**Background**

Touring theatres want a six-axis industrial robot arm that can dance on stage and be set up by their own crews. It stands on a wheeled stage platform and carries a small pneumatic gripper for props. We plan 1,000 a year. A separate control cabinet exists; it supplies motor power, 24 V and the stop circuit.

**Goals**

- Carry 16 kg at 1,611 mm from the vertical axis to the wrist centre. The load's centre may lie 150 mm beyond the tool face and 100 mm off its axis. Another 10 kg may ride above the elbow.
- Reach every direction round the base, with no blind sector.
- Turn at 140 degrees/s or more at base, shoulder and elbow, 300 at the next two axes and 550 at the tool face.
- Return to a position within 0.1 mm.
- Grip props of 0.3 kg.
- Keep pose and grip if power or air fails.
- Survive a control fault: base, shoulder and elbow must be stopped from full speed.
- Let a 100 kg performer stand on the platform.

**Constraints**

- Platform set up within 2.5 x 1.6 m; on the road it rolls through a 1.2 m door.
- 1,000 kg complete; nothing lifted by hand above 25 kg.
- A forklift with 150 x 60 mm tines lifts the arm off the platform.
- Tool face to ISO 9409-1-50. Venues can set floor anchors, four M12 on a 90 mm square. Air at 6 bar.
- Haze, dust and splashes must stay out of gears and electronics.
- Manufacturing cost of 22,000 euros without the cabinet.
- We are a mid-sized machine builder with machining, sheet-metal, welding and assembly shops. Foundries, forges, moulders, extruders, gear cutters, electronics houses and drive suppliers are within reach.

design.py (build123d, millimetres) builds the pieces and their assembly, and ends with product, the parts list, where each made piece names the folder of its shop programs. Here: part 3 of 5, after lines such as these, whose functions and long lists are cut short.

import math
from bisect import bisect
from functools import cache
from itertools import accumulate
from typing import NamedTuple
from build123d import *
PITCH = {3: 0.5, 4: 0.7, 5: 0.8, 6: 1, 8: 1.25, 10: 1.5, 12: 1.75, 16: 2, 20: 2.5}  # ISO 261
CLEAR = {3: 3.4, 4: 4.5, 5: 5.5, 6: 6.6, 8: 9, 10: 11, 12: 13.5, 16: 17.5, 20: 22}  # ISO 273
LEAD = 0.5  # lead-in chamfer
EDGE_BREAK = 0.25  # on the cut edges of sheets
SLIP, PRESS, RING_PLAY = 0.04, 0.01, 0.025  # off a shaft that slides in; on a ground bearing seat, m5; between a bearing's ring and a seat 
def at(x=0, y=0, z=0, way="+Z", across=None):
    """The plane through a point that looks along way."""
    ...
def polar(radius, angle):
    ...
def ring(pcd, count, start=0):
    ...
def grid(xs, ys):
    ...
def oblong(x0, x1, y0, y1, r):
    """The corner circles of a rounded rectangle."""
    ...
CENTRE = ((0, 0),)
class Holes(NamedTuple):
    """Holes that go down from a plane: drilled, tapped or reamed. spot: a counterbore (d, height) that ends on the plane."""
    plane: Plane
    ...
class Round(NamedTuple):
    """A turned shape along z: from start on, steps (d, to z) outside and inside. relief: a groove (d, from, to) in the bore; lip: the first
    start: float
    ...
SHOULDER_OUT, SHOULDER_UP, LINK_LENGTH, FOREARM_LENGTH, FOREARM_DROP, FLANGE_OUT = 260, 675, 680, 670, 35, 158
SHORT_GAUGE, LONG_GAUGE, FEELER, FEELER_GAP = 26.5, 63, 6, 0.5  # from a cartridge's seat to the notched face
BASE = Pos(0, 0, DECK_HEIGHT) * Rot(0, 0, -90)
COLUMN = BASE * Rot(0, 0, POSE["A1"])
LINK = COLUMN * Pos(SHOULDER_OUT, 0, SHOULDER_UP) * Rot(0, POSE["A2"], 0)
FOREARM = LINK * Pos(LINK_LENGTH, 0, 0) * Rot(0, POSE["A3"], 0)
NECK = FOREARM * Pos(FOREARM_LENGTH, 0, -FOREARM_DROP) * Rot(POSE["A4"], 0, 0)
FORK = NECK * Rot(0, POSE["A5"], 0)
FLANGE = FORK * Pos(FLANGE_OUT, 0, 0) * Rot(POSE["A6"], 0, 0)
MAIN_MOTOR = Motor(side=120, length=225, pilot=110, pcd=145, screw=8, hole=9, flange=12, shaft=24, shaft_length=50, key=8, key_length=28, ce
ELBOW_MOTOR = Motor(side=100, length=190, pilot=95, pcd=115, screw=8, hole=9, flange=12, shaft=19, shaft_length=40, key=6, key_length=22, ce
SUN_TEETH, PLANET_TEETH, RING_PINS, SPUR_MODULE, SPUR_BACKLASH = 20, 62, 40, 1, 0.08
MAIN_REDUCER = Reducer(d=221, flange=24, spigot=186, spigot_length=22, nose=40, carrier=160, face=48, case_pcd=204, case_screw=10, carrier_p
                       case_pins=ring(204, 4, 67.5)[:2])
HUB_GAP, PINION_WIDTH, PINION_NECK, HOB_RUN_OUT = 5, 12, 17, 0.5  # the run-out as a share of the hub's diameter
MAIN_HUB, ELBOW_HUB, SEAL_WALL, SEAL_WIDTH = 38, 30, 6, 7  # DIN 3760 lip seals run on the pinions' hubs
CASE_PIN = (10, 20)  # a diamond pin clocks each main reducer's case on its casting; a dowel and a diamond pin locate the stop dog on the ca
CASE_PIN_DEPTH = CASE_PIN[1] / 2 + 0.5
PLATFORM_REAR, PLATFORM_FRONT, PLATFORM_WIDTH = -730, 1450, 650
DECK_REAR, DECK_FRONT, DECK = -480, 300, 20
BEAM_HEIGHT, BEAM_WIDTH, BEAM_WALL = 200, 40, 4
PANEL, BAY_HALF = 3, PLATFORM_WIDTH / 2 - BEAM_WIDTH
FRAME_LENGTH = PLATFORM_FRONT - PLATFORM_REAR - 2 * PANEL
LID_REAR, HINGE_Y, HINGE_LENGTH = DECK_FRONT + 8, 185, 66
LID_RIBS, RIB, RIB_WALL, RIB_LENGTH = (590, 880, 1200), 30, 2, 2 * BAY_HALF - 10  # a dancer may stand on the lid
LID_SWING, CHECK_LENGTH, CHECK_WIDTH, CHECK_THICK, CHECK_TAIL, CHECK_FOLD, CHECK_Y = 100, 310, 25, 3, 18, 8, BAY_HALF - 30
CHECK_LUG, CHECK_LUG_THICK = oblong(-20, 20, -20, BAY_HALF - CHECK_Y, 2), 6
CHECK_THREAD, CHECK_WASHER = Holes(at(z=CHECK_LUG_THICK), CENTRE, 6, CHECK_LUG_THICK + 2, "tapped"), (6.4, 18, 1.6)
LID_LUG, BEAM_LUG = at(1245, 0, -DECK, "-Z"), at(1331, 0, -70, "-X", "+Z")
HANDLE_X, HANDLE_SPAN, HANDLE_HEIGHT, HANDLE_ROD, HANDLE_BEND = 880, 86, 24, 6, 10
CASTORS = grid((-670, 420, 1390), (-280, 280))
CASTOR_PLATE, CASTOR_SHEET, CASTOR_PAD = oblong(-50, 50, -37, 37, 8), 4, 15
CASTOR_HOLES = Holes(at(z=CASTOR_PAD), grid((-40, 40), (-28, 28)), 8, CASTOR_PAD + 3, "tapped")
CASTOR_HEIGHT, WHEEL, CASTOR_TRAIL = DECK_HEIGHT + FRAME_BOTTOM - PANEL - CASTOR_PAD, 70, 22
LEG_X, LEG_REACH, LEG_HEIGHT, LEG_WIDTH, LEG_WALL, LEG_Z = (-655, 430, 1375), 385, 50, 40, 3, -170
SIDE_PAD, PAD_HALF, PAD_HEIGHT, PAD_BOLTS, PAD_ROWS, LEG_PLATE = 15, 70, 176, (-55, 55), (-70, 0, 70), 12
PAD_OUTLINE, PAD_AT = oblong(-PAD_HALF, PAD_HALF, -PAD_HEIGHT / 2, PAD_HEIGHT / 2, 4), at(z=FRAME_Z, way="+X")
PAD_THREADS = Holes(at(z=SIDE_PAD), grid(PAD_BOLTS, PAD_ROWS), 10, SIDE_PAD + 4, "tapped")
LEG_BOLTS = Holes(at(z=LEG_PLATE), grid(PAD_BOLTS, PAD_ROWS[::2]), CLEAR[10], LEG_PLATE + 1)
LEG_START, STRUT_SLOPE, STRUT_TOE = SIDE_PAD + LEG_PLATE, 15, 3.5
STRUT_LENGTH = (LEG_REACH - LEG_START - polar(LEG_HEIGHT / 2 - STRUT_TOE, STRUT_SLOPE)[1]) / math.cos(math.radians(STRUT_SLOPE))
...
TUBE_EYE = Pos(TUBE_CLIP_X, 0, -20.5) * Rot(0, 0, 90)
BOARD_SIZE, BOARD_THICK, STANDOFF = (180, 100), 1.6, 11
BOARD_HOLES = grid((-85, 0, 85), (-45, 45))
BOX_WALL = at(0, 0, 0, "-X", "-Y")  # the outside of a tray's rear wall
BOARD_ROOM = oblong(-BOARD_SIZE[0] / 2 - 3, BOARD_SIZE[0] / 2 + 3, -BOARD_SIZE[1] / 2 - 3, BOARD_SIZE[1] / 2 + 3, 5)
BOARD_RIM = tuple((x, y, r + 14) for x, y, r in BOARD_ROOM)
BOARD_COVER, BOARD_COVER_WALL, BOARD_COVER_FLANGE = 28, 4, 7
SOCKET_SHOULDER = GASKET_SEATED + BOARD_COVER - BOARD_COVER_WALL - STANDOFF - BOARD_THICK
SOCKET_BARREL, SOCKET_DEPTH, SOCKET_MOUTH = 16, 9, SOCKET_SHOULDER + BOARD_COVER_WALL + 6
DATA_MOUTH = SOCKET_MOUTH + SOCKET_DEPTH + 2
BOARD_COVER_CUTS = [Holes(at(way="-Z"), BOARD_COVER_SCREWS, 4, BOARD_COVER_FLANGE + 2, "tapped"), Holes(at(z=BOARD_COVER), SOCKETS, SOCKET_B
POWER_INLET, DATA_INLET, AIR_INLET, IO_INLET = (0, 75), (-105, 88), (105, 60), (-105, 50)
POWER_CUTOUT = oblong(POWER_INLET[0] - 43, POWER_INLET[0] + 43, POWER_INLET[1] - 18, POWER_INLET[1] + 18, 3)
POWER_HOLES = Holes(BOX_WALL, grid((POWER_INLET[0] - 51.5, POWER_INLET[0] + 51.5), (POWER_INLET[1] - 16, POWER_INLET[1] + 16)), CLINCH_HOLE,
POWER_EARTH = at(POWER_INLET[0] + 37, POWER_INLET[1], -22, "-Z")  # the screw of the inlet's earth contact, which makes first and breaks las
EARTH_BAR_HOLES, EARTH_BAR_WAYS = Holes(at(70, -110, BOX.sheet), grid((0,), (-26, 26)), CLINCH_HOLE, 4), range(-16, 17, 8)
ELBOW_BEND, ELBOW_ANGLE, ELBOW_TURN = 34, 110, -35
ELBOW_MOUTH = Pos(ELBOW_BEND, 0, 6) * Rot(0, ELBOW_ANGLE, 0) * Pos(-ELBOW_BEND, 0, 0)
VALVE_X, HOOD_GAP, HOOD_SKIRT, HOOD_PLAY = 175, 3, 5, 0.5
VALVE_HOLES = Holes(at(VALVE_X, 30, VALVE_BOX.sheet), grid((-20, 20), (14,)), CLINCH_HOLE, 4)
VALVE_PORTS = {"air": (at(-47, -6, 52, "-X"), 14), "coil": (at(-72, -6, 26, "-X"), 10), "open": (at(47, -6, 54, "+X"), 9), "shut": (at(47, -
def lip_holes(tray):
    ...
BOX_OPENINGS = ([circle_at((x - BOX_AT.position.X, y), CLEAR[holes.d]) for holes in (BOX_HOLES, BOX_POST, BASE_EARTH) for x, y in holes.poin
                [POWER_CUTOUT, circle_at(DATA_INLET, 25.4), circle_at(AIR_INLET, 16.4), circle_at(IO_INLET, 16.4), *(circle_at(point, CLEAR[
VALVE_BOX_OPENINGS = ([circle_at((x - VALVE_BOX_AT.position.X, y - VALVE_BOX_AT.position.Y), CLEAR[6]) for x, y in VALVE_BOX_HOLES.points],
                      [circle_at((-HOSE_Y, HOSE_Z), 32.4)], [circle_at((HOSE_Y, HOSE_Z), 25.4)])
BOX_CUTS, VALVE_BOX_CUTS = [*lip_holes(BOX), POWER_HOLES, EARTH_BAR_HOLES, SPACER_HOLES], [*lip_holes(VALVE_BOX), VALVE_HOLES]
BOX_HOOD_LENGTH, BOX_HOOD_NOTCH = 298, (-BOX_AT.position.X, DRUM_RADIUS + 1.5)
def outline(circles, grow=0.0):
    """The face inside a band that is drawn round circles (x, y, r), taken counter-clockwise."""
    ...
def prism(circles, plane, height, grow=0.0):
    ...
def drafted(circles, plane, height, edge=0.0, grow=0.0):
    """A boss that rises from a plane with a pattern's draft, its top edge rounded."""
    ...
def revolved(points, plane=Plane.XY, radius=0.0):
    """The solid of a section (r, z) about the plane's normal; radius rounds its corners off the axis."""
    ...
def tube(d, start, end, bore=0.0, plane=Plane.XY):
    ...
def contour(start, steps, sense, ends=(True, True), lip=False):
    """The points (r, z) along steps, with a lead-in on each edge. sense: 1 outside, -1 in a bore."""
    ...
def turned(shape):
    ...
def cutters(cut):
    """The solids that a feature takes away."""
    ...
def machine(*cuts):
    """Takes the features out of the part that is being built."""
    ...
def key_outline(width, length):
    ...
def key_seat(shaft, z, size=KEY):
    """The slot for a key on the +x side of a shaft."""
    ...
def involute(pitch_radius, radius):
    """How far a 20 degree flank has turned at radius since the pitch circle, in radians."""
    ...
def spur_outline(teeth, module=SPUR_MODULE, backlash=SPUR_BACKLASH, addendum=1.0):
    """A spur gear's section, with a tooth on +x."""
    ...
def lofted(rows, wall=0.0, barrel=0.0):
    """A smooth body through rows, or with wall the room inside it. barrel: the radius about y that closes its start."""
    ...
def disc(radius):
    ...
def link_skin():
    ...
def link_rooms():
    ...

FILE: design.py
def make_link_arm():
    with BuildPart() as link:
        add(link_skin())
        add(link_rooms(), mode=Mode.SUBTRACT)
        machine(*LINK_CUTS, A3_GAUGE[1])
    return link.part


def forearm_tube(wall=0.0):
    """The waisted tube, or with wall the room in it."""
    with BuildPart() as waist:
        with BuildSketch(Plane.XZ):
            with BuildLine():
                side = Spline([(min(r - wall, MOUTH_BORE / 2 - 3) if wall else r, x) for r, x in TUBE], tangents=((0, 1), (0, 1)))
                Polyline(side @ 1, ((side @ 1).X, MOUTH + wall), (0, MOUTH + wall), (0, TUBE[0][1]), side @ 0)
            make_face()
        revolve(axis=Axis.Z)
    return on_a4(0) * waist.part


@cache
def forearm_skin():
    right, left = at(way="-Y"), at(way="+Y")
    with BuildPart() as arm:
        add(drafted(HOUSING, right, HOUSING_HALF, 7))
        mirror(about=Plane.XZ)
        split(bisect_by=Plane.YZ.offset(HOUSING_REAR))
        add(forearm_tube())
        fillet(arm.edges(Select.NEW), 6)
        add(drafted(disc(ELBOW_RADIUS + 9), right, HOUSING_HALF + 9, 6))
        fillet(arm.edges(Select.NEW), 2.5)
        add(drafted(disc(ELBOW_RADIUS + 3), right, -ELBOW_SEAT_Y))
        add(drafted(ELBOW_BAND, right, ELBOW_BAND_Y, 2))
        add(drafted(A3_PAD, left, A3_MOTOR_Y, grow=2))
        wedge = [A3_STOPS[1].behind(14, 4, 7), A3_STOPS[0].behind(14, 4, 7), A3_STOPS[0].behind(-33.5, 4, 7)]  # one boss carries both buffers
        add(drafted(wedge, right, ELBOW_BUFFER[0] / 2 + 1 - A3_STOP_Y, 2, grow=1.5))
        add(drafted(disc(13), A3_NOTCH.plane.offset(A3_PAD_Y), 3 - A3_PAD_Y, 2))
        add(drafted(disc(16), at(-50, 0, 78, "+Y"), HOUSING_HALF + 4, 2))
        add(revolved([(MOUTH_RADIUS - 1, 0), (MOUTH_RADIUS + 0.5, -1.5), (MOUTH_RADIUS + 0.5, 1.5)], on_a4(MOUTH_SEAM)), mode=Mode.SUBTRACT)
        add(drafted(oblong(-24, 24, -18, 18, 10), at(408, 0, -FOREARM_DROP, "-Y"), MOUTH_RADIUS + 5, 4))
        for plane in (right, left):  # pads for the valve box, the hose holder and a plug, and the rib that runs on from them
            up = plane.y_dir.Z
            for x0, x1, top, half in ((-110, -80, HOUSING_TOP + 7, 32), (55, 85, HOUSING_TOP + 7, 32), (140, 226, 31, 17), (210, 300, 24, 7)):
                add(drafted(oblong(x0, x1, *sorted((up * (top - 30), up * top)), 5), plane, half, 3))
    return arm.part


@cache
def forearm_rooms():
    """The belt room, the way of the three shafts, and the oil room of A3"""
    with BuildPart() as room:
        add(prism(HOUSING, at(0, 40, 0, "-Y"), 80, grow=1 - HOUSING_WALL))
        add(forearm_tube(TUBE_WALL))
        add(tube(A3_SUMP + 26, -A3_SUMP_DEPTH - 9, 0, plane=A3_SEAT), mode=Mode.SUBTRACT)
        add(tube(54, -A3_SEAL_DEPTH - 3, 0, plane=A3_SEAT), mode=Mode.SUBTRACT)
        add(tube(ELBOW_MOTOR.pcd + 21, -23, 0, plane=A3_MOTOR), mode=Mode.SUBTRACT)
        add(prism(oblong(-60, 60, -BULKHEAD_HALF, BULKHEAD_HALF, 5), on_a4(BULKHEAD[0]), 12), mode=Mode.SUBTRACT)
        add(tube(BULKHEAD_CORE + 20, *BULKHEAD, plane=on_a4(0)), mode=Mode.SUBTRACT)
        add(prism([(*point, 7) for point in BEARING_HOLES.points], on_a4(BULKHEAD[0]), 21), mode=Mode.SUBTRACT)
        add(tube(BULKHEAD_CORE, *BULKHEAD, plane=on_a4(0)))
    return [room.part, drafted(disc(A3_SUMP / 2 - 3), at(0, ELBOW_SEAT_Y - 30, 0, "+Y"), A3_SUMP_DEPTH + 27, 4)]


def make_forearm():
    with BuildPart() as arm:
        add(forearm_skin())
        add(forearm_rooms(), mode=Mode.SUBTRACT)
        machine(*FOREARM_CUTS, *FOREARM_JIG)
    return arm.part


@cache
def neck_skin():
    with BuildPart() as neck:
        add(lofted(NECK_ROWS))
        add(tube(2 * NECK_RADIUS, 0, 12, plane=at(NECK_START, way="+X")))
        add(tube(2 * BARREL_RADIUS, -NECK_HALF, NECK_HALF, plane=at(way="+Y")))
        pad = drafted(A5_PAD, at(z=A5_LAND - 22), 23.5)
        add([pad, pad.mirror(Plane.XY)])
    return neck.part


@cache
def neck_rooms():
    """The room of the two nested bevel pairs"""
    with BuildPart() as room:
        add(revolved([(0, NECK_START - 10), (25, NECK_START - 10), (25, -52), (28.5, -49), (28.5, -12), (0, -12)], at(way="+X")))
        add(revolved([(0, -50), (26, -50), (26, -32), (29.5, -30), (29.5, 20), (24, 26), (0, 26)], at(way="+Y")))
    return [room.part]


def make_wrist_neck():
    with BuildPart() as neck:
        add(neck_skin())
        add(neck_rooms(), mode=Mode.SUBTRACT)
        machine(*NECK_CUTS)
    return neck.part


def fork_throat():
    """The room in which the neck swings to both ends of A5."""
    with BuildPart() as throat:
        with BuildSketch(Plane.XZ):
            run, rise = polar(110, THROAT_ANGLE)
            Polygon((THROAT_X, 0), (THROAT_X + run, rise), (-80, rise), (-80, -rise), (THROAT_X + run, -rise), align=None)
        extrude(amount=CHEEK, both=True)
    return throat.part


@cache
def fork_skin():
    with BuildPart() as fork:
        add(prism(EGG, at(0, CAP_SEAT, 0, "+Y"), COVER_SEAT - CAP_SEAT))
        add(fork_throat(), mode=Mode.SUBTRACT)
        fillet([edge for edge in fork.edges(Select.NEW)], THROAT_EDGE)
        add(tube(2 * NOSE_RADIUS, NOSE_ROOT, NOSE_END, plane=at(way="+X")))
        add(revolved([(0, -14), (17, -14), (10.5, 2), (0, 2)], A5_GAUGE_AT))
        add(fork_throat(), mode=Mode.SUBTRACT)
        add(tube(47, 3, CHEEK, plane=at(TRANSFER_X, way="+Y")))  # a 3.5 mm wall round the transfer sleeve
    return fork.part


@cache
def fork_rooms():
    """The cored bores of both cheeks, and the belt room."""
    with BuildPart() as left:
        add(tube(66, CHEEK - 10, 90, plane=at(way="+Y")))
        add(prism(BELT_ROOM, at(0, BELT_FLOOR + 3, 0, "+Y"), 33, grow=-3))
    return [left.part, tube(88, CHEEK - 10, 100, plane=at(way="-Y"))]


def make_wrist_fork():
    with BuildPart() as fork:
        add(fork_skin())
        add(fork_rooms(), mode=Mode.SUBTRACT)
        machine(*FORK_CUTS, ROLLER_HOLE)
    return fork.part


def cheek_cover(room, *cuts):
    with BuildPart() as cover:
        add(drafted(EGG, at(), COVER, COVER_EDGE))
        add(drafted(room, at(), COVER - COVER_WALL, 3), mode=Mode.SUBTRACT)
        machine(*cuts)
    return cover.part


def make_belt_cover():
    return cheek_cover(BELT_ROOM, *COVER_CUTS)


def make_a5_cap():
    return cheek_cover(CAP_ROOM, *A5_CAP_CUTS)


def flat_gasket(outside, inside, holes):
    with BuildPart() as gasket:
        add(prism(outside, at(), GASKET))
        add(prism(inside, at(), GASKET), mode=Mode.SUBTRACT)
        with Locations(*holes.points):
            Hole(CLEAR[holes.d] / 2)
    return gasket.part


def make_cover_gasket():
    return flat_gasket(EGG, BELT_ROOM, COVER_HOLES)


@cache
def board_cover_skin():
    with BuildPart() as cover:
        add(drafted(BOARD_ROOM, at(), BOARD_COVER, 6, BOARD_COVER_WALL))
        add(drafted(BOARD_RIM, at(), BOARD_COVER_FLANGE, 1))
        fillet(cover.edges(Select.NEW), 2)
    return cover.part


def make_board_cover():
    with BuildPart() as cover:
        add(board_cover_skin())
        add(drafted(BOARD_ROOM, at(), BOARD_COVER - BOARD_COVER_WALL, 2), mode=Mode.SUBTRACT)
        machine(*BOARD_COVER_CUTS)
    return cover.part


def make_board_gasket():
    return flat_gasket(BOARD_RIM, BOARD_ROOM, BOARD_COVER_CUTS[0])


# ================================================================ gears, pulleys and shafts
def lathe_piece(shape, *cuts):
    with BuildPart() as piece:
        add(turned(shape))
        machine(*cuts)
    return piece.part


def input_pinion(blank, motor):
    with BuildPart() as gear:
        add(turned(blank))
        with BuildSketch(Plane.XY.offset(blank.outside[1][1])):
            Circle(SUN_TEETH * SPUR_MODULE)
            add(spur_outline(SUN_TEETH), mode=Mode.SUBTRACT)
        extrude(amount=PINION_WIDTH, dir=(0, 0, 1), mode=Mode.SUBTRACT)
        machine(motor_keyway(motor))
    return gear.part


def make_a1_pinion():
    return input_pinion(A1_PINION, MAIN_MOTOR)


def make_a2_pinion():
    return input_pinion(A2_PINION, MAIN_MOTOR)


def make_a3_pinion():
    return input_pinion(A3_PINION, ELBOW_MOTOR)


def groove(teeth):
    """The circles of a pulley's groove on +x."""
    root = tip_diameter(teeth) / 2 - GROOVE_DEPTH + GROOVE_RADIUS
    return (root, 0, GROOVE_RADIUS), (root + 3, 0, GROOVE_RADIUS + 0.5)


def toothed_pulley(size):
    with BuildPart() as pulley:
        add(turned(size.blank))
        with BuildSketch(Plane.XY.offset(size.band[0])):
            with PolarLocations(0, size.teeth):
                add(outline(groove(size.teeth)))
        extrude(amount=size.band[1] - size.band[0], dir=(0, 0, 1), mode=Mode.SUBTRACT)
        machine(size.drive)
    return pulley.part


def make_a4_pulley():
    return toothed_pulley(A4_PULLEY)

def make_a5_pulley():
    return toothed_pulley(A5_PULLEY)


def make_pulley_flange():
    return lathe_piece(PULLEY_FLANGE)


def make_coupling():
    return lathe_piece(COUPLING, *COUPLING_CUTS, COUPLING_THREAD)


def make_a4_motor_pulley():
    return toothed_pulley(A4_MOTOR_PULLEY)


def make_a5_motor_pulley():
    return toothed_pulley(A5_MOTOR_PULLEY)


def make_cross_pulley():
    return toothed_pulley(CROSS_PULLEY)


def make_transfer_pulley():
    return toothed_pulley(TRANSFER_PULLEY)


def cone_distance(size):
    return size.teeth * BEVEL_MODULE / math.sqrt(2)


def on_back_cone(size, height, across=0.0):
    """The point of a mitre gear's large end that lies height above the pitch cone."""
    return Vector((cone_distance(size) + height) / math.sqrt(2), across, (cone_distance(size) - height) / math.sqrt(2))


def bevel_flank(size):
    """Root, foot, pitch point and tip of the flank on the +y side of the gap on +x, at the large end."""
    pitch = cone_distance(size)
    root = pitch - 1.2 * BEVEL_MODULE
    radii = (root, max(root + 0.4, pitch * math.cos(math.radians(20))), pitch, pitch + 1.3 * BEVEL_MODULE)
    halves = [(math.pi * BEVEL_MODULE / 4 + BEVEL_BACKLASH / 4) / pitch + involute(pitch, r) for r in radii]
    return [on_back_cone(size, r * math.cos(a) - pitch, r * math.sin(a)) for r, a in zip(radii, halves)]


def bevel_contours(size):
    """The outer and inner contour of a mitre gear's blank."""
    tip, back, small = on_back_cone(size, BEVEL_MODULE), on_back_cone(size, -1.4 * BEVEL_MODULE), 1 - size.width / cone_distance(size)
    face, recess, heel = round(small * tip.Z, 2), round(small * back.Z, 1), round(back.Z, 2)
    outer = [(round(small * tip.X, 2), face), (round(tip.X, 2), round(tip.Z, 2)), (round(back.X, 2), heel), *contour(heel, size.hub, 1, (False, True))]
    return outer, [(round(small * tip.X - 0.4, 1), face), (round(small * back.X - 0.4, 1), recess), *contour(recess, size.bore, -1)]


def mitre_gear(size):
    outer, inner = bevel_contours(size)
    left = bevel_flank(size)
    right = [Vector(p.X, -p.Y, p.Z) for p in left]
    rim = Wire([Edge.make_three_point_arc(*left[1:]), Edge.make_three_point_arc(*right[1:]),
                *(Edge.make_line(*ends) for ends in (left[:2], right[:2], (left[0], right[0]), (left[3], right[3])))])
    gap = Solid.make_loft([scale(Face(rim), factor, about=(0, 0, 0)).wire() for factor in (0.96 - size.width / cone_distance(size), 1.03)], True)
    with BuildPart() as gear:
        add(revolved(outer + inner[::-1]))
        with PolarLocations(0, size.teeth):
            add(gap, mode=Mode.SUBTRACT)
        machine(size.keyway)
        if size.relief:
            add(tube(*size.relief), mode=Mode.SUBTRACT)
    return gear.part


def make_small_bevel():
    return mitre_gear(SMALL_BEVEL)


def make_large_bevel():
    return mitre_gear(LARGE_BEVEL)


def keyed_shaft(shape, keys, *cuts):
    return lathe_piece(shape, *(key_seat(shape, z) for z in keys), *cuts)


def make_a4_shaft():
    return keyed_shaft(A4_SHAFT, A4_KEYS, A4_SPLINES)


def make_a5_shaft():
    return keyed_shaft(A5_SHAFT, A5_KEYS, A5_SPLINES)


def make_a6_shaft():
    return keyed_shaft(A6_SHAFT, A6_KEYS, A6_SPLINES)


def make_cross_shaft():
    return keyed_shaft(CROSS_SHAFT, CROSS_KEYS, CROSS_THREAD)


# ================================================================ turned and milled housings, and the tool
def make_motor_plate():
    with BuildPart() as plate:
        add(prism(MOTOR_PLATE_OUTLINE, at(), MOTOR_PLATE))
        machine(*MOTOR_PLATE_CUTS, *NUT_BAR_POCKETS)
    return plate.part


def flat_piece(circles, thick, *cuts):
    with BuildPart() as plate:
        add(prism(circles, at(), thick))
        machine(*cuts)
    return plate.part


def make_nut_bar():
    return flat_piece(NUT_BAR_OUTLINE, NUT_BAR_THICK, *NUT_BAR_CUTS)


def make_gauge_plate():
    return flat_piece(GAUGE_PLATE_OUTLINE, GAUGE_PLATE, *GAUGE_PLATE_CUTS)


def make_belt_hatch():
    return flat_piece(HATCH, HATCH_SHEET, Holes(at(z=HATCH_SHEET), HATCH_HOLES.points, CLEAR[4], HATCH_SHEET))


def dog_casting(stock=0):
    (inner, outer), bore, reach = DOG_X, MAIN_REDUCER.spigot / 2, 2 * DOG_X[1]
    with BuildPart() as way:  # in which the trailing stop passes over the wall
        add(block(-reach, reach, -reach, reach, DOG_WALL, DOG_HEIGHT))
        add(DOG_RAMP * block(-reach, reach, -reach, reach, 0, DOG_HEIGHT))
        split(bisect_by=at(z=DOG_FOOT + 1))
        with BuildSketch():
            Polygon((0, 0), polar(reach, -DOG_HALF), polar(reach, DOG_HALF), align=None)
        extrude(amount=DOG_HEIGHT, mode=Mode.SUBTRACT)
    with BuildPart() as dog:
        add(revolved([(bore, -stock), (outer, -stock), (outer, DOG_HEIGHT), (inner, DOG_HEIGHT), (inner, DOG_FOOT), (bore, DOG_FOOT)], at(across="-X")))
        add(way.part, mode=Mode.SUBTRACT)
    return dog.part


def make_stop_dog():
    with BuildPart() as dog:
        add(dog_casting())
        machine(DOG_HOLES, DOG_PINS._replace(kind="drilled"), DOG_VENTS, DOG_NOTCH)  # the dowel holes are reamed right down to their shoulders
    return dog.part


def make_trailing_stop():
    with BuildPart() as stop:
        with BuildSketch():
            Circle(TRAIL_RING / 2)
            Polygon(*TRAIL_ARM, align=None)
            Circle((TRAIL_HUB + TRAIL_PLAY) / 2, mode=Mode.SUBTRACT)
        extrude(amount=TRAIL_THICK)
    return stop.part


def make_motor_spacer():
    return lathe_piece(SPACER_BLANK, *SPACER_CUTS)


def make_wrist_housing():
    return lathe_piece(WRIST_HOUSING, *WRIST_HOUSING_CUTS, *WRIST_HOUSING_JIG)


def make_wrist_drum():
    return lathe_piece(WRIST_DRUM, *WRIST_DRUM_CUTS)


def make_bearing_sleeve():
    return lathe_piece(BEARING_SLEEVE, GREASE_GROOVE)


def make_trunnion():
    return lathe_piece(TRUNNION, *TRUNNION_CUTS)


def make_transfer_sleeve():
    with BuildPart() as sleeve:
        add(turned(TRANSFER_SLEEVE))
        add(prism(TRANSFER_TAB, at(), COVER_SEAT), mode=Mode.INTERSECT)
        machine(*TRANSFER_CUTS)
    return sleeve.part


def make_nose_cap():
    return lathe_piece(NOSE_CAP, *NOSE_CAP_CUTS)


def make_tool_flange():
    return lathe_piece(TOOL_FLANGE, *TOOL_FLANGE_CUTS)


def make_tool_stem():
    return lathe_piece(STEM, key_seat(STEM, TOOL_X, STEM_KEY), STEM_THREAD, *STEM_CUTS)


def make_stem_cap():
    return lathe_piece(STEM_CAP)


def make_tool_bracket():
    with BuildPart() as bracket:
        with Locations((TOOL_X, 0, sum(BRACKET_Z) / 2)):
            Box(BRACKET_X[1] - BRACKET_X[0], BRACKET_WIDTH, BRACKET_Z[0] - BRACKET_Z[1])
        machine(*BRACKET_CUTS)
        add(at(way="+X") * cutters(BRACKET_KEYWAY)[0], mode=Mode.SUBTRACT)
    return bracket.part


def make_finger():
    with BuildPart() as finger:
        with Locations((0, (FINGER_Y[0] + FINGER_Y[2]) / 2, -FINGER_LENGTH / 2)):
            Box(FINGER_THICK, FINGER_Y[2] - FINGER_Y[0], FINGER_LENGTH)
        machine(*FINGER_CUTS)
    return finger.part


# ================================================================ sheet metal
def shell(radius, sheet, z0, z1, start, end):
    """A rolled sheet about z, between two angles; radius is its outside."""
    face = Face(Wire.make_polygon([(radius - sheet, 0, z0), (radius, 0, z0), (radius, 0, z1), (radius - sheet, 0, z1)]))
    return Rot(0, 0, min(start, end)) * Solid.revolve(face, abs(end - start), Axis.Z)


def make_left_drum():
    with BuildPart() as drum:
        add(shell(DRUM_RADIUS, DRUM_SHEET, DRUM_BOTTOM, DRUM_TOP, DRUM_GAP, 180 - DRUM_GAP))
        add(shell(DRUM_RADIUS + 1, DRUM_SHEET + 2, *WINDOW_Z, WINDOW_ANGLE, 181), mode=Mode.SUBTRACT)
        with Locations(*(hole.plane.location for hole in RIM_HOLES[:len(RIM_SCREW_ANGLES)])):
            Cylinder(CLEAR[5] / 2, 10, mode=Mode.SUBTRACT)
    return drum.part


def make_right_drum():
    with BuildPart() as drum:
        add(make_left_drum().mirror(Plane.XZ))
        with Locations(*SEAM_SCREWS):
            Cylinder(CLEAR[5] / 2, 10, mode=Mode.SUBTRACT)
    return drum.part


def make_seam_strap():
    """Welded behind the left half of the drum. It runs on as a wear plate where the cable loop rests, and its edges are broken"""
    with BuildPart() as strap:
        add(shell(STRAP_RADIUS, STRAP_SHEET, *STRAP_Z, *STRAP_ANGLES))
        machine(*STRAP_CUTS)
    return strap.part


def channel(width, legs, sheet, bend, length, plane):
    """A sheet bent to a U along the plane's normal: its back lies on the plane's x axis, its two legs rise along y."""
    with BuildPart() as bent:
        with BuildSketch():
            with Locations((0, max(legs))):
                RectangleRounded(width, 2 * max(legs), bend + sheet)
                RectangleRounded(width - 2 * sheet, 2 * (max(legs) - sheet), bend, mode=Mode.SUBTRACT)
            for side, leg in zip((Align.MAX, Align.MIN), legs):
                with Locations((0, leg)):
                    Rectangle(width, 2 * max(legs), align=(side, Align.MIN), mode=Mode.SUBTRACT)
        extrude(amount=length / 2, both=True)
    return plane * bent.part


def folded_tray(size, openings, cuts):
    bend = 2 * size.sheet
    with BuildPart() as tray:
        add(channel(size.length, (size.rear, size.front), size.sheet, size.sheet, size.width - 2 * HOOD_PLAY, at(size.length / 2, way="-Y")))
        with Locations(*grid((size.length / 2,), (-size.width / 2, size.width / 2))):  # corner reliefs
            Box(size.length, 2 * bend, 2 * size.lip + 2, mode=Mode.SUBTRACT)
        add(channel(size.width, (size.lip, size.lip), size.sheet, size.sheet, size.length - 2 * bend, at(size.length / 2, way="+X")))
        for plane, shapes in zip((at(z=size.sheet), BOX_WALL, at(size.length, way="+X")), openings):
            for circles in shapes:
                add(prism(circles, plane, -size.sheet), mode=Mode.SUBTRACT)
        machine(*cuts)
    return tray.part


def folded_hood(size, length):
    height = size.rear + size.sheet + HOOD_GAP
    with BuildPart() as hood:
        add(channel(size.width + 2 * size.sheet, (height - HOOD_SKIRT,) * 2, size.sheet, size.sheet, length, at(length / 2, 0, height, "-X")))
        with Locations(*(place for holes in lip_holes(size) for place in holes.places())):
            Cylinder(CLEAR[4] / 2, 10, mode=Mode.SUBTRACT)
    return hood.part


def make_connector_tray():
    return folded_tray(BOX, BOX_OPENINGS, BOX_CUTS)


def make_connector_hood():
    with BuildPart() as hood:
        add(folded_hood(BOX, BOX_HOOD_LENGTH))
        add(tube(2 * BOX_HOOD_NOTCH[1], BOX.rear - 5, BOX.rear + 10, plane=at(BOX_HOOD_NOTCH[0])), mode=Mode.SUBTRACT)
    return deburred(hood.part, BOX.sheet)


def make_valve_tray():
    return folded_tray(VALVE_BOX, VALVE_BOX_OPENINGS, VALVE_BOX_CUTS)


def make_valve_hood():
    return deburred(folded_hood(VALVE_BOX, VALVE_BOX.length), VALVE_BOX.sheet)


def make_fork_pocket():
    with BuildPart() as pocket:
        add(channel(POCKET_Y[1] - POCKET_Y[0], (POCKET_HEIGHT, POCKET_HEIGHT), POCKET_SHEET, POCKET_BEND, POCKET_X[1] - POCKET_X[0], at(way="+X")))
    return deburred(pocket.part, POCKET_SHEET)


def make_pocket_arm():
    with BuildPart() as arm:
        add(prism(POCKET_ARM, at(), ARM_SHEET))
        with Locations(*(point for point in POCKET_HOLES.points if point[1] > 0)):
            Hole(CLEAR[12] / 2)
        machine(POCKET_ARM_HOLDER, POCKET_ARM_SPARE)
    return deburred(arm.part, ARM_SHEET)


# ================================================================ platform
def deburred(piece, sheet):
    """Sheets too large to tumble have their cut edges broken by hand before they are painted."""
    cut = [face for face in piece.faces() if 2 * face.area < sheet * sum(edge.length for edge in face.edges())]
    rims = [edge for face in piece.faces() if face not in cut for edge in face.outer_wire().edges()]
    return piece.chamfer(EDGE_BREAK, None, [edge for face in cut for edge in face.edges() if edge in rims])


def flat_sheet(x0, x1, width, z0, z1, *cuts):
    with BuildPart() as sheet:
        with Locations(((x0 + x1) / 2, 0, (z0 + z1) / 2)):
            Box(x1 - x0, width, z1 - z0)
        machine(*cuts)
    return sheet.part


def box_tube(width, height, wall, start, end, *cuts):
    with BuildPart() as length:
        with BuildSketch(at(start, way="+X")):
            RectangleRounded(width, height, 1.5 * wall)
            RectangleRounded(width - 2 * wall, height - 2 * wall, 0.5 * wall, mode=Mode.SUBTRACT)
        extrude(amount=end - start)
        machine(*cuts)
    return length.part


def make_side_beam():
    return box_tube(BEAM_WIDTH, BEAM_HEIGHT, BEAM_WALL, -FRAME_LENGTH / 2, FRAME_LENGTH / 2)


def make_cross_beam():
    return box_tube(BEAM_WIDTH, BEAM_HEIGHT, BEAM_WALL, BEAM_WIDTH - PLATFORM_WIDTH / 2, PLATFORM_WIDTH / 2 - BEAM_WIDTH)


def make_end_panel():
    return deburred(flat_sheet(-BEAM_HEIGHT / 2, BEAM_HEIGHT / 2, PLATFORM_WIDTH, -PANEL, 0), PANEL)


def make_floor_sheet():
    return deburred(flat_sheet(PLATFORM_REAR + 6, PLATFORM_FRONT - 6, PLATFORM_WIDTH - 12, -PANEL, 0), PANEL)


def make_deck():
    return deburred(flat_sheet(DECK_REAR, DECK_FRONT, PLATFORM_WIDTH, -DECK, 0, *DECK_CUTS), DECK)


def make_tail_sheet():
    return deburred(flat_sheet(PLATFORM_REAR, DECK_REAR, PLATFORM_WIDTH, 0, PANEL), PANEL)


def make_lid():
    return deburred(flat_sheet(LID_REAR, PLATFORM_FRONT - 1, PLATFORM_WIDTH, 0, PANEL), PANEL)


def make_lid_rib():
    return box_tube(RIB, RIB, RIB_WALL, -RIB_LENGTH / 2, RIB_LENGTH / 2)


def bow_handle(span, height, rod, bend):
    with BuildPart() as handle:
        with BuildLine() as way:
            FilletPolyline(*((0, side * span / 2, z) for side, z in ((-1, 0), (-1, height), (1, height), (1, 0))), radius=bend)
        with BuildSketch(at(0, -span / 2)):
            Circle(rod / 2)
        sweep(path=way.wire())
    return handle.part


def make_lid_handle():
    return bow_handle(HANDLE_SPAN, HANDLE_HEIGHT, HANDLE_ROD, HANDLE_BEND)


def make_weight_handle():
    return bow_handle(*WEIGHT_HANDLE)


def make_bay_rib():
    """Welded between the side beams: one keeps the weights in place, the other carries the front edge of the tail sheet."""
    return box_tube(RIB, RIB, RIB_WALL, -BAY_HALF, BAY_HALF)


def make_strap_lug():
    return flat_piece(CHECK_LUG, CHECK_LUG_THICK, CHECK_THREAD)


def make_castor_pad():
    return flat_piece(CASTOR_PLATE, CASTOR_PAD, CASTOR_HOLES)


def make_side_pad():
    return flat_piece(PAD_OUTLINE, SIDE_PAD, PAD_THREADS)


def make_leg_flange():
    return flat_piece(PAD_OUTLINE, LEG_PLATE, LEG_BOLTS)


def cornered_plate(corners, *cuts):
    with BuildPart() as plate:
        with BuildSketch():
            Polygon(*corners, align=None)
        extrude(amount=LEG_PLATE)
        machine(*cuts)
    return plate.part


def make_bracket_plate():
    return cornered_plate(BRACKET_PLATE, *BRACKET_SLOTS)


def make_bracket_gusset():
    return cornered_plate(BRACKET_GUSSET)


def make_bracket_sole():
    return flat_piece(SOLE_OUTLINE, LEG_PLATE, SOLE_HOLES)


def make_leg():
    return box_tube(LEG_WIDTH, LEG_HEIGHT, LEG_WALL, LEG_START, LEG_REACH, *LEG_CUTS)


def make_leg_strut():
    with BuildPart() as strut:
        add(box_tube(LEG_WIDTH, LEG_HEIGHT, LEG_WALL, -LEG_HEIGHT, STRUT_LENGTH))
        split(bisect_by=Plane(STRUT.inverse() * at(LEG_START, way="+X").location))
        split(bisect_by=STRUT_SOLE, keep=Keep.BOTTOM)
    return strut.part


def make_foot_block():
    return flat_sheet(-FOOT_BLOCK[0] / 2, FOOT_BLOCK[0] / 2, FOOT_BLOCK[1], -FOOT_BLOCK[2], 0, *FOOT_BLOCK_CUTS)


def make_stage_weight():
    return flat_sheet(-WEIGHT_LENGTH / 2, WEIGHT_LENGTH / 2, WEIGHT_WIDTH, -WEIGHT_HEIGHT / 2, WEIGHT_HEIGHT / 2)


def make_resolver_board():
    with BuildPart() as board:
        with BuildSketch():
            Rectangle(*BOARD_SIZE)
            with Locations(*BOARD_HOLES):
                Circle(1.6, mode=Mode.SUBTRACT)
        extrude(amount=BOARD_THICK)
    return board.part


# ================================================================ bought parts, to catalogue sizes
CAP_HEAD = {3: (5.5, 2.5), 4: (7, 3), 5: (8.5, 4), 6: (10, 5), 8: (13, 6), 10: (16, 8), 12: (18, 10)}  # ISO 4762: head, key
BUTTON_HEAD = {4: (7.6, 2.2, 2.5), 5: (9.5, 2.75, 3), 6: (10.5, 3.3, 4)}  # ISO 7380: head, height, key
HEXAGON = {10: (16, 6.4, 8.4), 16: (24, 10, 14.8), 20: (30, 12.5, 18)}  # ISO 4017 and 4032: across flats, head, nut


def hexagon(across, start, end):
    return Solid.extrude(Face(Wire.make_polygon([(*polar(across / math.sqrt(3), a), start) for a in range(0, 360, 60)])), (0, 0, end - start))


def block(x0, x1, y0, y1, z0, z1):
    return Solid.make_box(x1 - x0, y1 - y0, z1 - z0, Plane((x0, y0, z0)))


def built(solids, hollows=()):
    with BuildPart() as unit:
        for solid in solids:
            add(solid)
        for hollow in hollows:
            add(hollow, mode=Mode.SUBTRACT)
    return unit.part


@cache
def screw(name):
    standard, size = name.split(" M")
    d, length = map(int, size.split("x"))
    shank = revolved([(0, 0), (d / 2, 0), (d / 2, LEAD - length), (d / 2 - LEAD, -length), (0, -length)])
    if standard == "ISO4762":
        return built([shank, turned(Round(0, ((CAP_HEAD[d][0], d),)))], [hexagon(CAP_HEAD[d][1], d / 2, d)])
    if standard == "ISO7380":
        head, height, key = BUTTON_HEAD[d]
        return built([shank, revolved([(0, 0), (head / 2, 0), (head / 2, 0.4), (0.38 * head, 0.7 * height), (0.22 * head, height), (0, height)])], [hexagon(key, 0.5, height)])
    return built([shank, hexagon(HEXAGON[d][0], 0, HEXAGON[d][1])]) if standard == "ISO4017" else built([shank], [hexagon(d / 2, -2, 0)])


def nut(d, across, height):
    return built([hexagon(across, 0, height)], [tube(d, 0, height)])


def plain_ring(bore, d, width):
    return built([tube(d, 0, width, bore)])


def dowel(d, length):
    return built([turned(Round(0, ((d, length),)))])


def diamond_pin(d, length, shank):
    """A p6 shank that is pressed in, an undercut, and a g6 head that is relieved along x, and so locates along y only."""
    with BuildPart() as pin:
        add(tube(d + 2 * PRESS, 0, shank - 0.1 * d))
        add(tube(0.6 * d, 0, length))
        with BuildSketch(Plane.XY.offset(shank + 0.1 * d)):
            Circle((d - PRESS) / 2)
            Polygon((0.4 * d, 0), (0, 0.7 * d), (-0.4 * d, 0), (0, -0.7 * d), align=None, mode=Mode.INTERSECT)
        extrude(amount=length - shank - 0.1 * d)
    return pin.part


def o_ring(bore, cord):
    with BuildPart() as seal:
        Torus((bore + cord) / 2, cord / 2)
    return seal.part


def lip_seal(shaft, d, width=SEAL_WIDTH):
    """Its back lies on z = 0, and its open side faces the oil."""
    r, rim = shaft / 2, d / 2
    wall = min(1.5, (rim - r) / 4)
    return built([revolved([(rim, 0), (rim, width), (rim - wall, width), (rim - wall, wall), (r + 1.3 * wall, wall), (r + 1.3 * wall, 0.85 * width), (r, 0.85 * width), (r, 0.65 * width), (r + wall / 2, 0)])])


def parallel_key(width, length):
    return built([prism(key_outline(width, length), at(), width)])


def sunk_key(radius, z, width, length):
    """A key in the +x side of a shaft along z."""
    return prism(key_outline(width, length), at(radius - KEY_SUNK * width, 0, z, "+X", "+Z"), width)


def roller_post():
    """Its screw is the z axis; a ring spanner turns it by the hexagon on top."""
    middle = at(0, ROLLER_OFFSET)
    return built([tube(20, 0, 11, plane=middle), tube(15, 11, ROLLER_POST - 2, plane=middle), middle * hexagon(19, ROLLER_POST - 2, ROLLER_POST)], [tube(CLEAR[6], 0, ROLLER_POST)])


def round_buffer(d, height, stud):
    return built([tube(stud, -stud - 2, 0), revolved([(0, 0), (d / 2, 0), (d / 2, height - 2), (d / 2 - 2, height), (0, height)])])


def block_buffer():
    """Its back, a steel plate with the thread, lies on z = 0."""
    wide, high, long = BLOCK_BUFFER
    return built([prism(oblong(-wide / 2, wide / 2, -high / 2, high / 2, 3), at(), -long)], [cutters(BLOCK_THREAD)])


def gauge_cartridge(reach):
    """A spring keeps the feeler clear of the next link."""
    tip, r = FEELER_GAP - reach, (FEELER - SLIP) / 2
    return built([revolved([(0, 0), (4, 0), (4, -8), (r, -8), (r, tip + r), (0, tip)]), hexagon(17, 0, 4), turned(Round(4, ((20, 12),)))], [block(-11, 11, -0.8, 0.8, 10, 12)])

def board_socket(male):
    body = [tube(15, 0, SOCKET_SHOULDER - 3), tube(21, SOCKET_SHOULDER - 3, SOCKET_SHOULDER), tube(SOCKET_BARREL, SOCKET_SHOULDER, SOCKET_MOUTH)]
    if male:
        return built([*body, tube(12, SOCKET_MOUTH, DATA_MOUTH)], [tube(8.4, DATA_MOUTH - SOCKET_DEPTH, DATA_MOUTH)])
    return built(body, [tube(12, SOCKET_MOUTH - SOCKET_DEPTH, SOCKET_MOUTH, 8)])


def earth_bar():
    return built([block(-5, 5, -32, 32, 0, 4), block(-5, 5, -21, 21, 4, 14), *(tube(5, 14, 17, plane=at(0, y)) for y in EARTH_BAR_WAYS)],
                 [[tube(CLEAR[4], 0, 4, plane=at(*p)) for p in EARTH_BAR_HOLES.points], [tube(5, -5, 5, plane=at(0, y, 8, "+X")) for y in EARTH_BAR_WAYS]])


def toothed_belt(first, second, distance, *rollers):
    """Round two pulleys, the second on +x, and under rollers on its back; a tooth lies at the far side of the first."""
    circles = ((0, 0, tip_diameter(first) / 2), (distance, 0, tip_diameter(second) / 2), *((*centre, -ROLLER / 2 - BELT_BACK) for centre in rollers))
    line = outline(circles, PITCH_LINE).outer_wire()
    count, begin = round(line.length / BELT_PITCH), line.param_at_point((-circles[0][2] - PITCH_LINE, 0))
    stations = [(begin + k / count) % 1 for k in range(count)]
    inward = 1 if line.tangent_at(begin).Y < 0 else -1
    with BuildPart() as belt:
        with BuildSketch():
            add(outline(circles, BELT_BACK))
            add(outline(circles), mode=Mode.SUBTRACT)
            with Locations(*(line.position_at(t) + Vector(0, 0, inward).cross(line.tangent_at(t)) * 1.1 for t in stations)):
                Circle(GROOVE_RADIUS - 0.2)
        extrude(amount=BELT_WIDTH, dir=(0, 0, 1))
    return belt.part


def motor_stator(m):
    half, notch = m.side / 2, m.holes[0][0] - CAP_HEAD[m.screw][0] / 2 - 2
    with BuildPart() as stator:
        add(prism(oblong(-half, half, -half, half, 5), at(), m.length))
        chamfer(stator.edges().group_by(Axis.Z)[-1], m.side / 40)
        with PolarLocations(0, 4):  # the screws' way in, and the grooves between the ribs
            add(prism(oblong(notch, m.side, notch, m.side, 6), at(z=m.flange), m.length), mode=Mode.SUBTRACT)
            for y in m.grooves:
                add(prism(oblong(half - 3, half + 3, y - 2, y + 2, 1.5), at(z=m.flange + 15), m.length), mode=Mode.SUBTRACT)
        for z in (m.flange + 14, m.length - 66, m.length - 28):  # seams of the end shields and of the cap
            add(block(-m.side, m.side, -m.side, m.side, z, z + 1) - block(0.7 - half, half - 0.7, 0.7 - half, half - 0.7, z, z + 1), mode=Mode.SUBTRACT)
        add(tube(m.pilot, -3, 0))
        for mouth in (m.mouth(0), m.mouth(1)):
            add(tube(m.socket, -32 if m.angled else -18, 0, plane=mouth))
            if m.angled:
                add(tube(m.socket - 2, half - 4, mouth.origin.X, plane=at(0, mouth.origin.Y, m.length - 43, "+X")))
        add(tube(0.55 * m.side, 22, m.length - 70), mode=Mode.SUBTRACT)  # rooms of rotor, brake and resolver
        add(tube(0.7 * m.side, m.length - 62, m.length - 32), mode=Mode.SUBTRACT)
        add(tube(0.45 * m.side, m.length - 24, m.length - 6), mode=Mode.SUBTRACT)
        add(tube(m.shaft + 0.1, -3, m.length - 6), mode=Mode.SUBTRACT)
        with Locations(*m.holes):
            Hole(m.hole / 2)
    return stator.part


def centre_thread(m):
    return Holes(at(z=-m.shaft_length, way="-Z"), CENTRE, m.centre_screw, 19, "tapped")


def motor_rotor(m):
    return built([tube(m.shaft, -m.shaft_length, m.length - 7), tube(0.55 * m.side - 1, 22.1, m.length - 70.1),
                  sunk_key(m.shaft / 2, -HUB_GAP - 1 - m.key_length / 2, m.key, m.key_length)], [cutters(centre_thread(m))])


def reducer_case(r):
    steps = ((r.spigot - 2 * SLIP, -12), (r.spigot - 3.2, -9.2), (r.spigot - 2 * SLIP, 0), (r.d, r.flange), (r.spigot - 2, r.nose))
    return built([tube(d, start, end) for (d, end), start in zip(steps, (-r.spigot_length, *(z for _, z in steps)))],
                 [tube(r.carrier + 0.1, -r.spigot_length, r.nose), tube(r.carrier + 12.1, -6.1, r.nose - 7.9), cutters(Holes(at(z=r.flange), r.case_holes, CLEAR[r.case_screw], r.flange)),
                  *(tube(CASE_PIN[0], z, z + CASE_PIN_DEPTH, plane=at(*point)) for point in r.case_pins for z in (0, r.flange - CASE_PIN_DEPTH))])


def carrier_threads(r):
    return Holes(at(z=r.face), r.carrier_holes, r.carrier_screw, 21, "tapped")


CRANKS = ring((SUN_TEETH + PLANET_TEETH) * SPUR_MODULE, 3)


def reducer_carrier(r):
    return built([turned(Round(-r.spigot_length, ((r.carrier, -6), (r.carrier + 12, r.nose - 8), (r.carrier - 2 * SLIP, r.face)), ((40, r.face),)))],
                 [cutters(carrier_threads(r)), cutters(Holes(at(z=r.face), (r.dowel,), 10, 10)), [tube(20.1, -r.spigot_length, 20, plane=at(*p)) for p in CRANKS],
                  [tube(28.1, -10.1, 10.1, plane=at(*p)) for p in CRANKS]])


def reducer_crank(r):
    return built([Solid.extrude(Pos(0, 0, r.gear_plane - 4.5) * spur_outline(PLANET_TEETH), (0, 0, 9)), tube(20, r.gear_plane, 19), tube(28, -10, 10)])


def hose_holder(size):
    """A split ring along x on a block with an M8 stud."""
    axis = Plane(size.head * at(way="+X").location)
    return built([tube(8, -10, 0), prism(oblong(-11, 11, -11, 11, 4), at(), size.height), *(prism(step, at(z=4 * k), 4) for k, step in enumerate(size.foot)),
                  tube(size.bore + 8, -size.width / 2, size.width / 2, plane=axis), size.head * block(-6, 6, -4, 4, 0, size.bore / 2 + 8)], [tube(size.bore, -24, 24, plane=axis)])


def tube_clip():
    """A strap round the tool's stem, with an eye for the two air tubes."""
    stem, strap, eye, half = STEM.outside[2][0], at(TUBE_CLIP_X, way="+X"), Plane(TUBE_EYE * at(way="+X").location), TUBE_CLIP_WIDTH / 2
    return built([tube(stem + 3, -half, half, stem, strap), tube(TUBE_CLIP_BORE + 3.5, -half, half, TUBE_CLIP_BORE, eye)])


def bulkhead(thread, across, nose, length, bore=0.0):
    """A fitting that a lock nut holds in a wall at z = 0."""
    return built([tube(thread, -12, 0, bore), hexagon(across, 0, 6), tube(nose, 0, length)], [tube(bore, 0, length)] if bore else [tube(nose - 4, length - 8, length)])


def hose_elbow():
    face = Face(Wire.make_circle(17, at(z=6)), [Wire.make_circle(SUPPLY_HOLDER[0] / 2, at(z=6))])
    return built([bulkhead(32, 38, 34, 6, SUPPLY_HOLDER[0]), Solid.revolve(face, ELBOW_ANGLE, Axis((ELBOW_BEND, 0, 6), (0, 1, 0))),
                  tube(37, 0, 16, SUPPLY_HOLDER[0], Plane(ELBOW_MOUTH))])


def power_inlet():
    x, y = POWER_INLET
    return built([prism(oblong(x - 57, x + 57, y - 22, y + 22, 4), at(), 4), prism(POWER_CUTOUT, at(), 28, 2), prism(POWER_CUTOUT, at(), -14, -1),
                  prism(oblong(-4, 4, -6, 6, 1), POWER_EARTH, -8), block(x - 26, x + 26, y + 14, y + 17, -26, -14)],
                 [prism(POWER_CUTOUT, at(z=14), 14, -1), [tube(CLEAR[4], 0, 4, plane=at(*p)) for p in POWER_HOLES.points]])


def solenoid_valve():
    return built([block(-35, 35, -20, 20, 0, 6), block(-35, 35, -20, 8, 6, 62), block(-60, -35, -18, 6, 14, 38), block(35, 58, -18, 6, 11, 35), *(tube(d, -12, 0, plane=port) for port, d in VALVE_PORTS.values())],
                 [[tube(CLEAR[4], 0, 6, plane=at(*p)) for p in VALVE_HOLES.points]])


def castor_plate():
    """With the king pin and the lower ball race."""
    return built([prism(CASTOR_PLATE, at(), -CASTOR_SHEET), tube(20, -19, 0), tube(30, -19, -16.05)], [cutters(Holes(at(), CASTOR_HOLES.points, CLEAR[8], CASTOR_SHEET))])


def castor_fork():
    axle = WHEEL / 2 - CASTOR_HEIGHT
    return built([tube(54, -16, -CASTOR_SHEET, 20.1), tube(10, -21, 21, plane=at(CASTOR_TRAIL, 0, axle, "-Y")),
                  *(prism(((-17, -14, 2), (CASTOR_TRAIL, axle, 12), (18, -14, 2)), at(0, y, 0, "-Y"), 3) for y in (19, -16))])


def castor_wheel():
    axle = at(CASTOR_TRAIL, 0, WHEEL / 2 - CASTOR_HEIGHT, "-Y")
    return built([revolved([(0, -14), (WHEEL / 2, -14), (WHEEL / 2, 14), (0, 14)], axle, 3), tube(22, -15.9, 15.9, plane=axle)], [tube(10.1, -16, 16, plane=axle)])


def hinge_leaf(fixed):
    """The knuckle's axis is y; the fixed leaf hangs down, the other lies toward -x."""
    half, axis = HINGE_LENGTH / 2, at(way="+Y")
    if fixed:
        return built([built([block(-5, -3, -half, half, -30, 0), tube(10, -half, half, plane=axis)], [block(-6, 6, -half / 2, half / 2, -6, 6)]), tube(5, -half, half, plane=axis)])
    knuckle = (0.1 - half / 2, half / 2 - 0.1)
    return built([block(-30, -6, -half, half, -5, -3), block(-7, 0, *knuckle, -5, -3), tube(10, *knuckle, plane=axis)], [tube(5.1, -half, half, plane=axis)])


def check_strap():
    """With the lid shut: what is left of its length hangs in a loop between the two lugs."""
    eyes = [lug.offset(CHECK_LUG_THICK + CHECK_THICK / 2) for lug in (LID_LUG, BEAM_LUG)]
    (rear, _, top), (front, _, low) = (eye.origin for eye in eyes)
    third = (front - rear) / 3
    slack = CHECK_LENGTH - (front - rear) - (top - low) + 5 * CHECK_FOLD * (2 - math.pi / 2)
    with BuildPart() as strap:
        with BuildLine(Plane.XZ) as way:
            FilletPolyline((rear - CHECK_TAIL, top), (rear + third, top), (rear + third, top - slack / 2), (front - third, top - slack / 2), (front - third, top),
                           (front, top), (front, low - CHECK_TAIL), radius=CHECK_FOLD)
        with BuildSketch(at(rear - CHECK_TAIL, 0, top, "+X")):
            Rectangle(CHECK_WIDTH, CHECK_THICK)
        sweep(path=way.wire())
        machine(*(Holes(eye.offset(CHECK_THICK / 2), CENTRE, CLEAR[6], CHECK_THICK + 1) for eye in eyes))
    return strap.part


def band_clamp():
    return built([tube(2 * DRUM_RADIUS + 1.6, *BAND_Z, 2 * DRUM_RADIUS), turned(Round(-18, ((10, 8), (8, 14)))).moved(at(DRUM_RADIUS + 5.2, 0, sum(BAND_Z) / 2, "+Y").location)])


def gripper_body():
    top, bottom = GRIPPER_Z
    return built([prism(oblong(-GRIPPER_THICK / 2, GRIPPER_THICK / 2, -GRIPPER_WIDTH / 2, GRIPPER_WIDTH / 2, 5.5), at(TOOL_X, 0, bottom), top - bottom),
                  block(TOOL_X - 3, TOOL_X + 3, -RAIL_WIDTH / 2, RAIL_WIDTH / 2, bottom - 3, bottom), block(TOOL_X - 6, TOOL_X + 6, -RAIL_WIDTH / 2, RAIL_WIDTH / 2, bottom - RAIL, bottom - 3)],
                 [cutters(GRIPPER_THREADS), cutters(GRIPPER_PORTS)])


def gripper_jaw():
    return built([block(-10, 10, JAW_Y - 9, JAW_Y + 9, 0, JAW + RAIL - 0.5)],
                 [block(-3.05, 3.05, 0, RAIL_WIDTH, JAW, JAW + RAIL), block(-6.05, 6.05, 0, RAIL_WIDTH, JAW - 0.05, JAW + 3.05), [tube(3, -JAW, 0, plane=Plane(p)) for p in JAW_THREADS.places()]])


def throttle():
    return built([tube(5, -4, 0), hexagon(8, 0, 4), tube(9, 4, 19), tube(5, 19, 27), tube(7, 27, 32), tube(8, 0, 16, plane=at(z=9, way="+X"))])


# ================================================================ the parts list
ORANGE, BLACK, STEEL, DARK, ALLOY, RUBBER, NYLON = "#f07800 paint", "black paint", "steel", "blackened steel", "aluminium", "black rubber", "black plastic"
CAST, IRON, AL, AL_SHEET, MILD, GEAR, C45 = "aluminium A356", "cast iron", "aluminium 6061-T6", "aluminium 5052-H32", "mild steel S235", "case-hardening steel 16MnCr5", "steel C45"
HARD, TOUGH = "wear steel 450 HB", "alloy steel 42CrMo4"
SWIVELS, WHEELS = ([f"castor {part} {k + 1}" for k in range(len(CASTORS))] for part in ("fork", "wheel"))
FRAMES = {"base": BASE, "column": COLUMN, "link arm": LINK, "forearm": FOREARM, "neck": NECK, "fork": FORK, "flange": FLANGE, "left jaw": FLANGE, "right jaw": FLANGE,
          "A1 rotor": COLUMN, "A2 rotor": COLUMN, "A3 rotor": FOREARM, "A4 rotor": FOREARM, "A5 rotor": FOREARM, "A4 shaft": FOREARM, "A5 shaft": FOREARM, "A6 shaft": FOREARM,
          "A5 input": NECK, "A6 cross": NECK, "A6 transfer": FORK, "A6 input": FORK, "roller": FORK, "trailing stop": COLUMN, "lid": BASE,
          **{body: BASE for body in SWIVELS + WHEELS},
          **{f"{axis} crank {k}": frame for axis, frame in (("A1", COLUMN), ("A2", LINK), ("A3", LINK)) for k in (1, 2, 3)}}
PIECES, BODIES, COPIES, PLACES = {}, {body: [] for body in FRAMES}, {}, {}


def on(body, *places):
    """Places in a body's frame, as (body, place in the product)."""
    return [(body, FRAMES[body] * (place.location if isinstance(place, Plane) else place)) for place in places or [Location()]]


def moved(spots, by=Location(), bodies=None):
    """The same spots, shifted in their own frames or given to other bodies."""
    return [(body, place * by) for body, (_, place) in zip(bodies or [body for body, _ in spots], spots)]


def listed(name, piece, spots, facts):
    PIECES[name], COPIES[name] = facts, [f"{name}-{k + 1}" for k in range(len(spots))]
    for copy, (body, place) in zip(COPIES[name], spots):
        BODIES[body].append(copy)
        PLACES[copy] = place
    return [place * piece for _, place in spots]


def made(name, piece, spots, material, finish):
    return listed(name, piece, spots, {"folder": name.lower().replace(" ", "_"), "material": material, "finish": finish})


def bought(name, piece, spots, what, finish=STEEL, **facts):
    return listed(name, piece, spots, {"bought": what, "finish": finish, **facts})


def screws(name, size, body, *holes, grip=0, finish=DARK):
    return bought(name, screw(size), on(body, *(place for pattern in holes for place in pattern.places(grip))), size, finish)


def female(*patterns):
    return [{"male": False, "d": h.d, "pitch": PITCH[h.d], "from": tuple(a.position), "to": tuple(b.position)} for h in patterns for a, b in zip(h.places(), h.places(-h.depth))]


def thread(d, start, end, male=True, pitch=None):
    return [{"male": male, "d": d, "pitch": pitch or PITCH[d], "from": (0, 0, start), "to": (0, 0, end)}]


def bearing(name, spots):
    """The inner or outer ring of a sealed ball bearing."""
    _, size, which = name.split()
    bore, d, width = BEARINGS[size]
    race = bore + 0.32 * (d - bore)
    piece = plain_ring(bore, race, width) if which == "inner" else plain_ring(race + 0.1, d - RING_PLAY, width)
    if size in PULLEY_BEARINGS:
        piece = built([piece, tube(race + 3, 2, width - 2, bore + 1)]) if which == "inner" else built([piece], [tube(race + 3.1, 1.95, width - 1.95)])
    return bought(name, piece, spots, f"BEARING {size}" if bore < 30 else f"thin-section ball bearing {size}-2RS")


def motor_part(name, size, spots, what, grams):
    part = name.split()[-1]
    if part == "stator":
        return bought(name, motor_stator(size), spots, what, BLACK, grams=grams)
    if part == "rotor":
        return bought(name, motor_rotor(size), spots, what, grams=grams, threads=female(centre_thread(size)))
    d, start, end = (0.7, 62, 32) if part == "brake" else (0.45, 24, 6)
    return bought(name, built([tube(d * size.side, size.length - start, size.length - end, size.shaft + 0.4)]), spots, what, "zinc steel" if part == "brake" else "copper", grams=grams)


def cranks(axis, carrier, motor):
    """The three crank gears of a reducer, each turned to mesh with the pinion."""
    (_, seat), (_, flange) = carrier + motor
    tooth = (seat.inverse() * flange).x_axis.direction
    sun = math.degrees(math.atan2(tooth.Y, tooth.X))
    return [(f"{axis} crank {k + 1}", seat * Pos(*CRANKS[k]) * Rot(0, 0, a + 180 + (180 + (a - sun) * SUN_TEETH) / PLANET_TEETH)) for k, a in enumerate((0, 120, 240))]


def keys(spots, shaft, stations, size=KEY):
    return [(body, place * key_seat(shaft, z, size).plane.location) for body, place in spots for z in stations]


def up(z):
    return Pos(0, 0, z)


def along(spots, stations):
    return [spot for z in stations for spot in moved(spots, up(z))]


FLIP = Rot(180, 0, 0)
MAIN_SERVO = "AC servomotor 2.8 kW 9 Nm 3000 rpm (4500 at most) 400 V 6 A with 24 V holding brake, resolver and winding sensor"
ELBOW_SERVO = "AC servomotor 1.4 kW 4.5 Nm 3000 rpm (4500 at most) 400 V 3 A with 24 V holding brake, resolver and winding sensor"
WRIST_SERVO = "AC servomotor 0.75 kW 1.8 Nm 4000 rpm (6000 at most) 400 V 1.7 A with 24 V holding brake, resolver and winding sensor"
MAIN_GEAR = "two-stage cycloidal reducer 125:1, 1225 Nm, with angular-contact main bearings and output seal"
ELBOW_GEAR = "two-stage cycloidal reducer 125:1, 600 Nm, with angular-contact main bearings and output seal"
A4_GEAR = "hollow-shaft cycloidal reducer 59:1, 120 Nm, sealed, with crossed-roller bearing"
A5_GEAR = "cycloidal reducer 34:1, 120 Nm, sealed, with crossed-roller bearing"
A6_GEAR = "cycloidal reducer 35:1, 37 Nm, with crossed-roller bearing"
GRIPPER = "pneumatic parallel gripper, 20 mm cylinder, 10 mm stroke, 6 bar, with a closing spring that keeps the grip without air"
TENSIONER = "eccentric tension roller 35 mm on a sealed ball bearing, 3 mm throw"
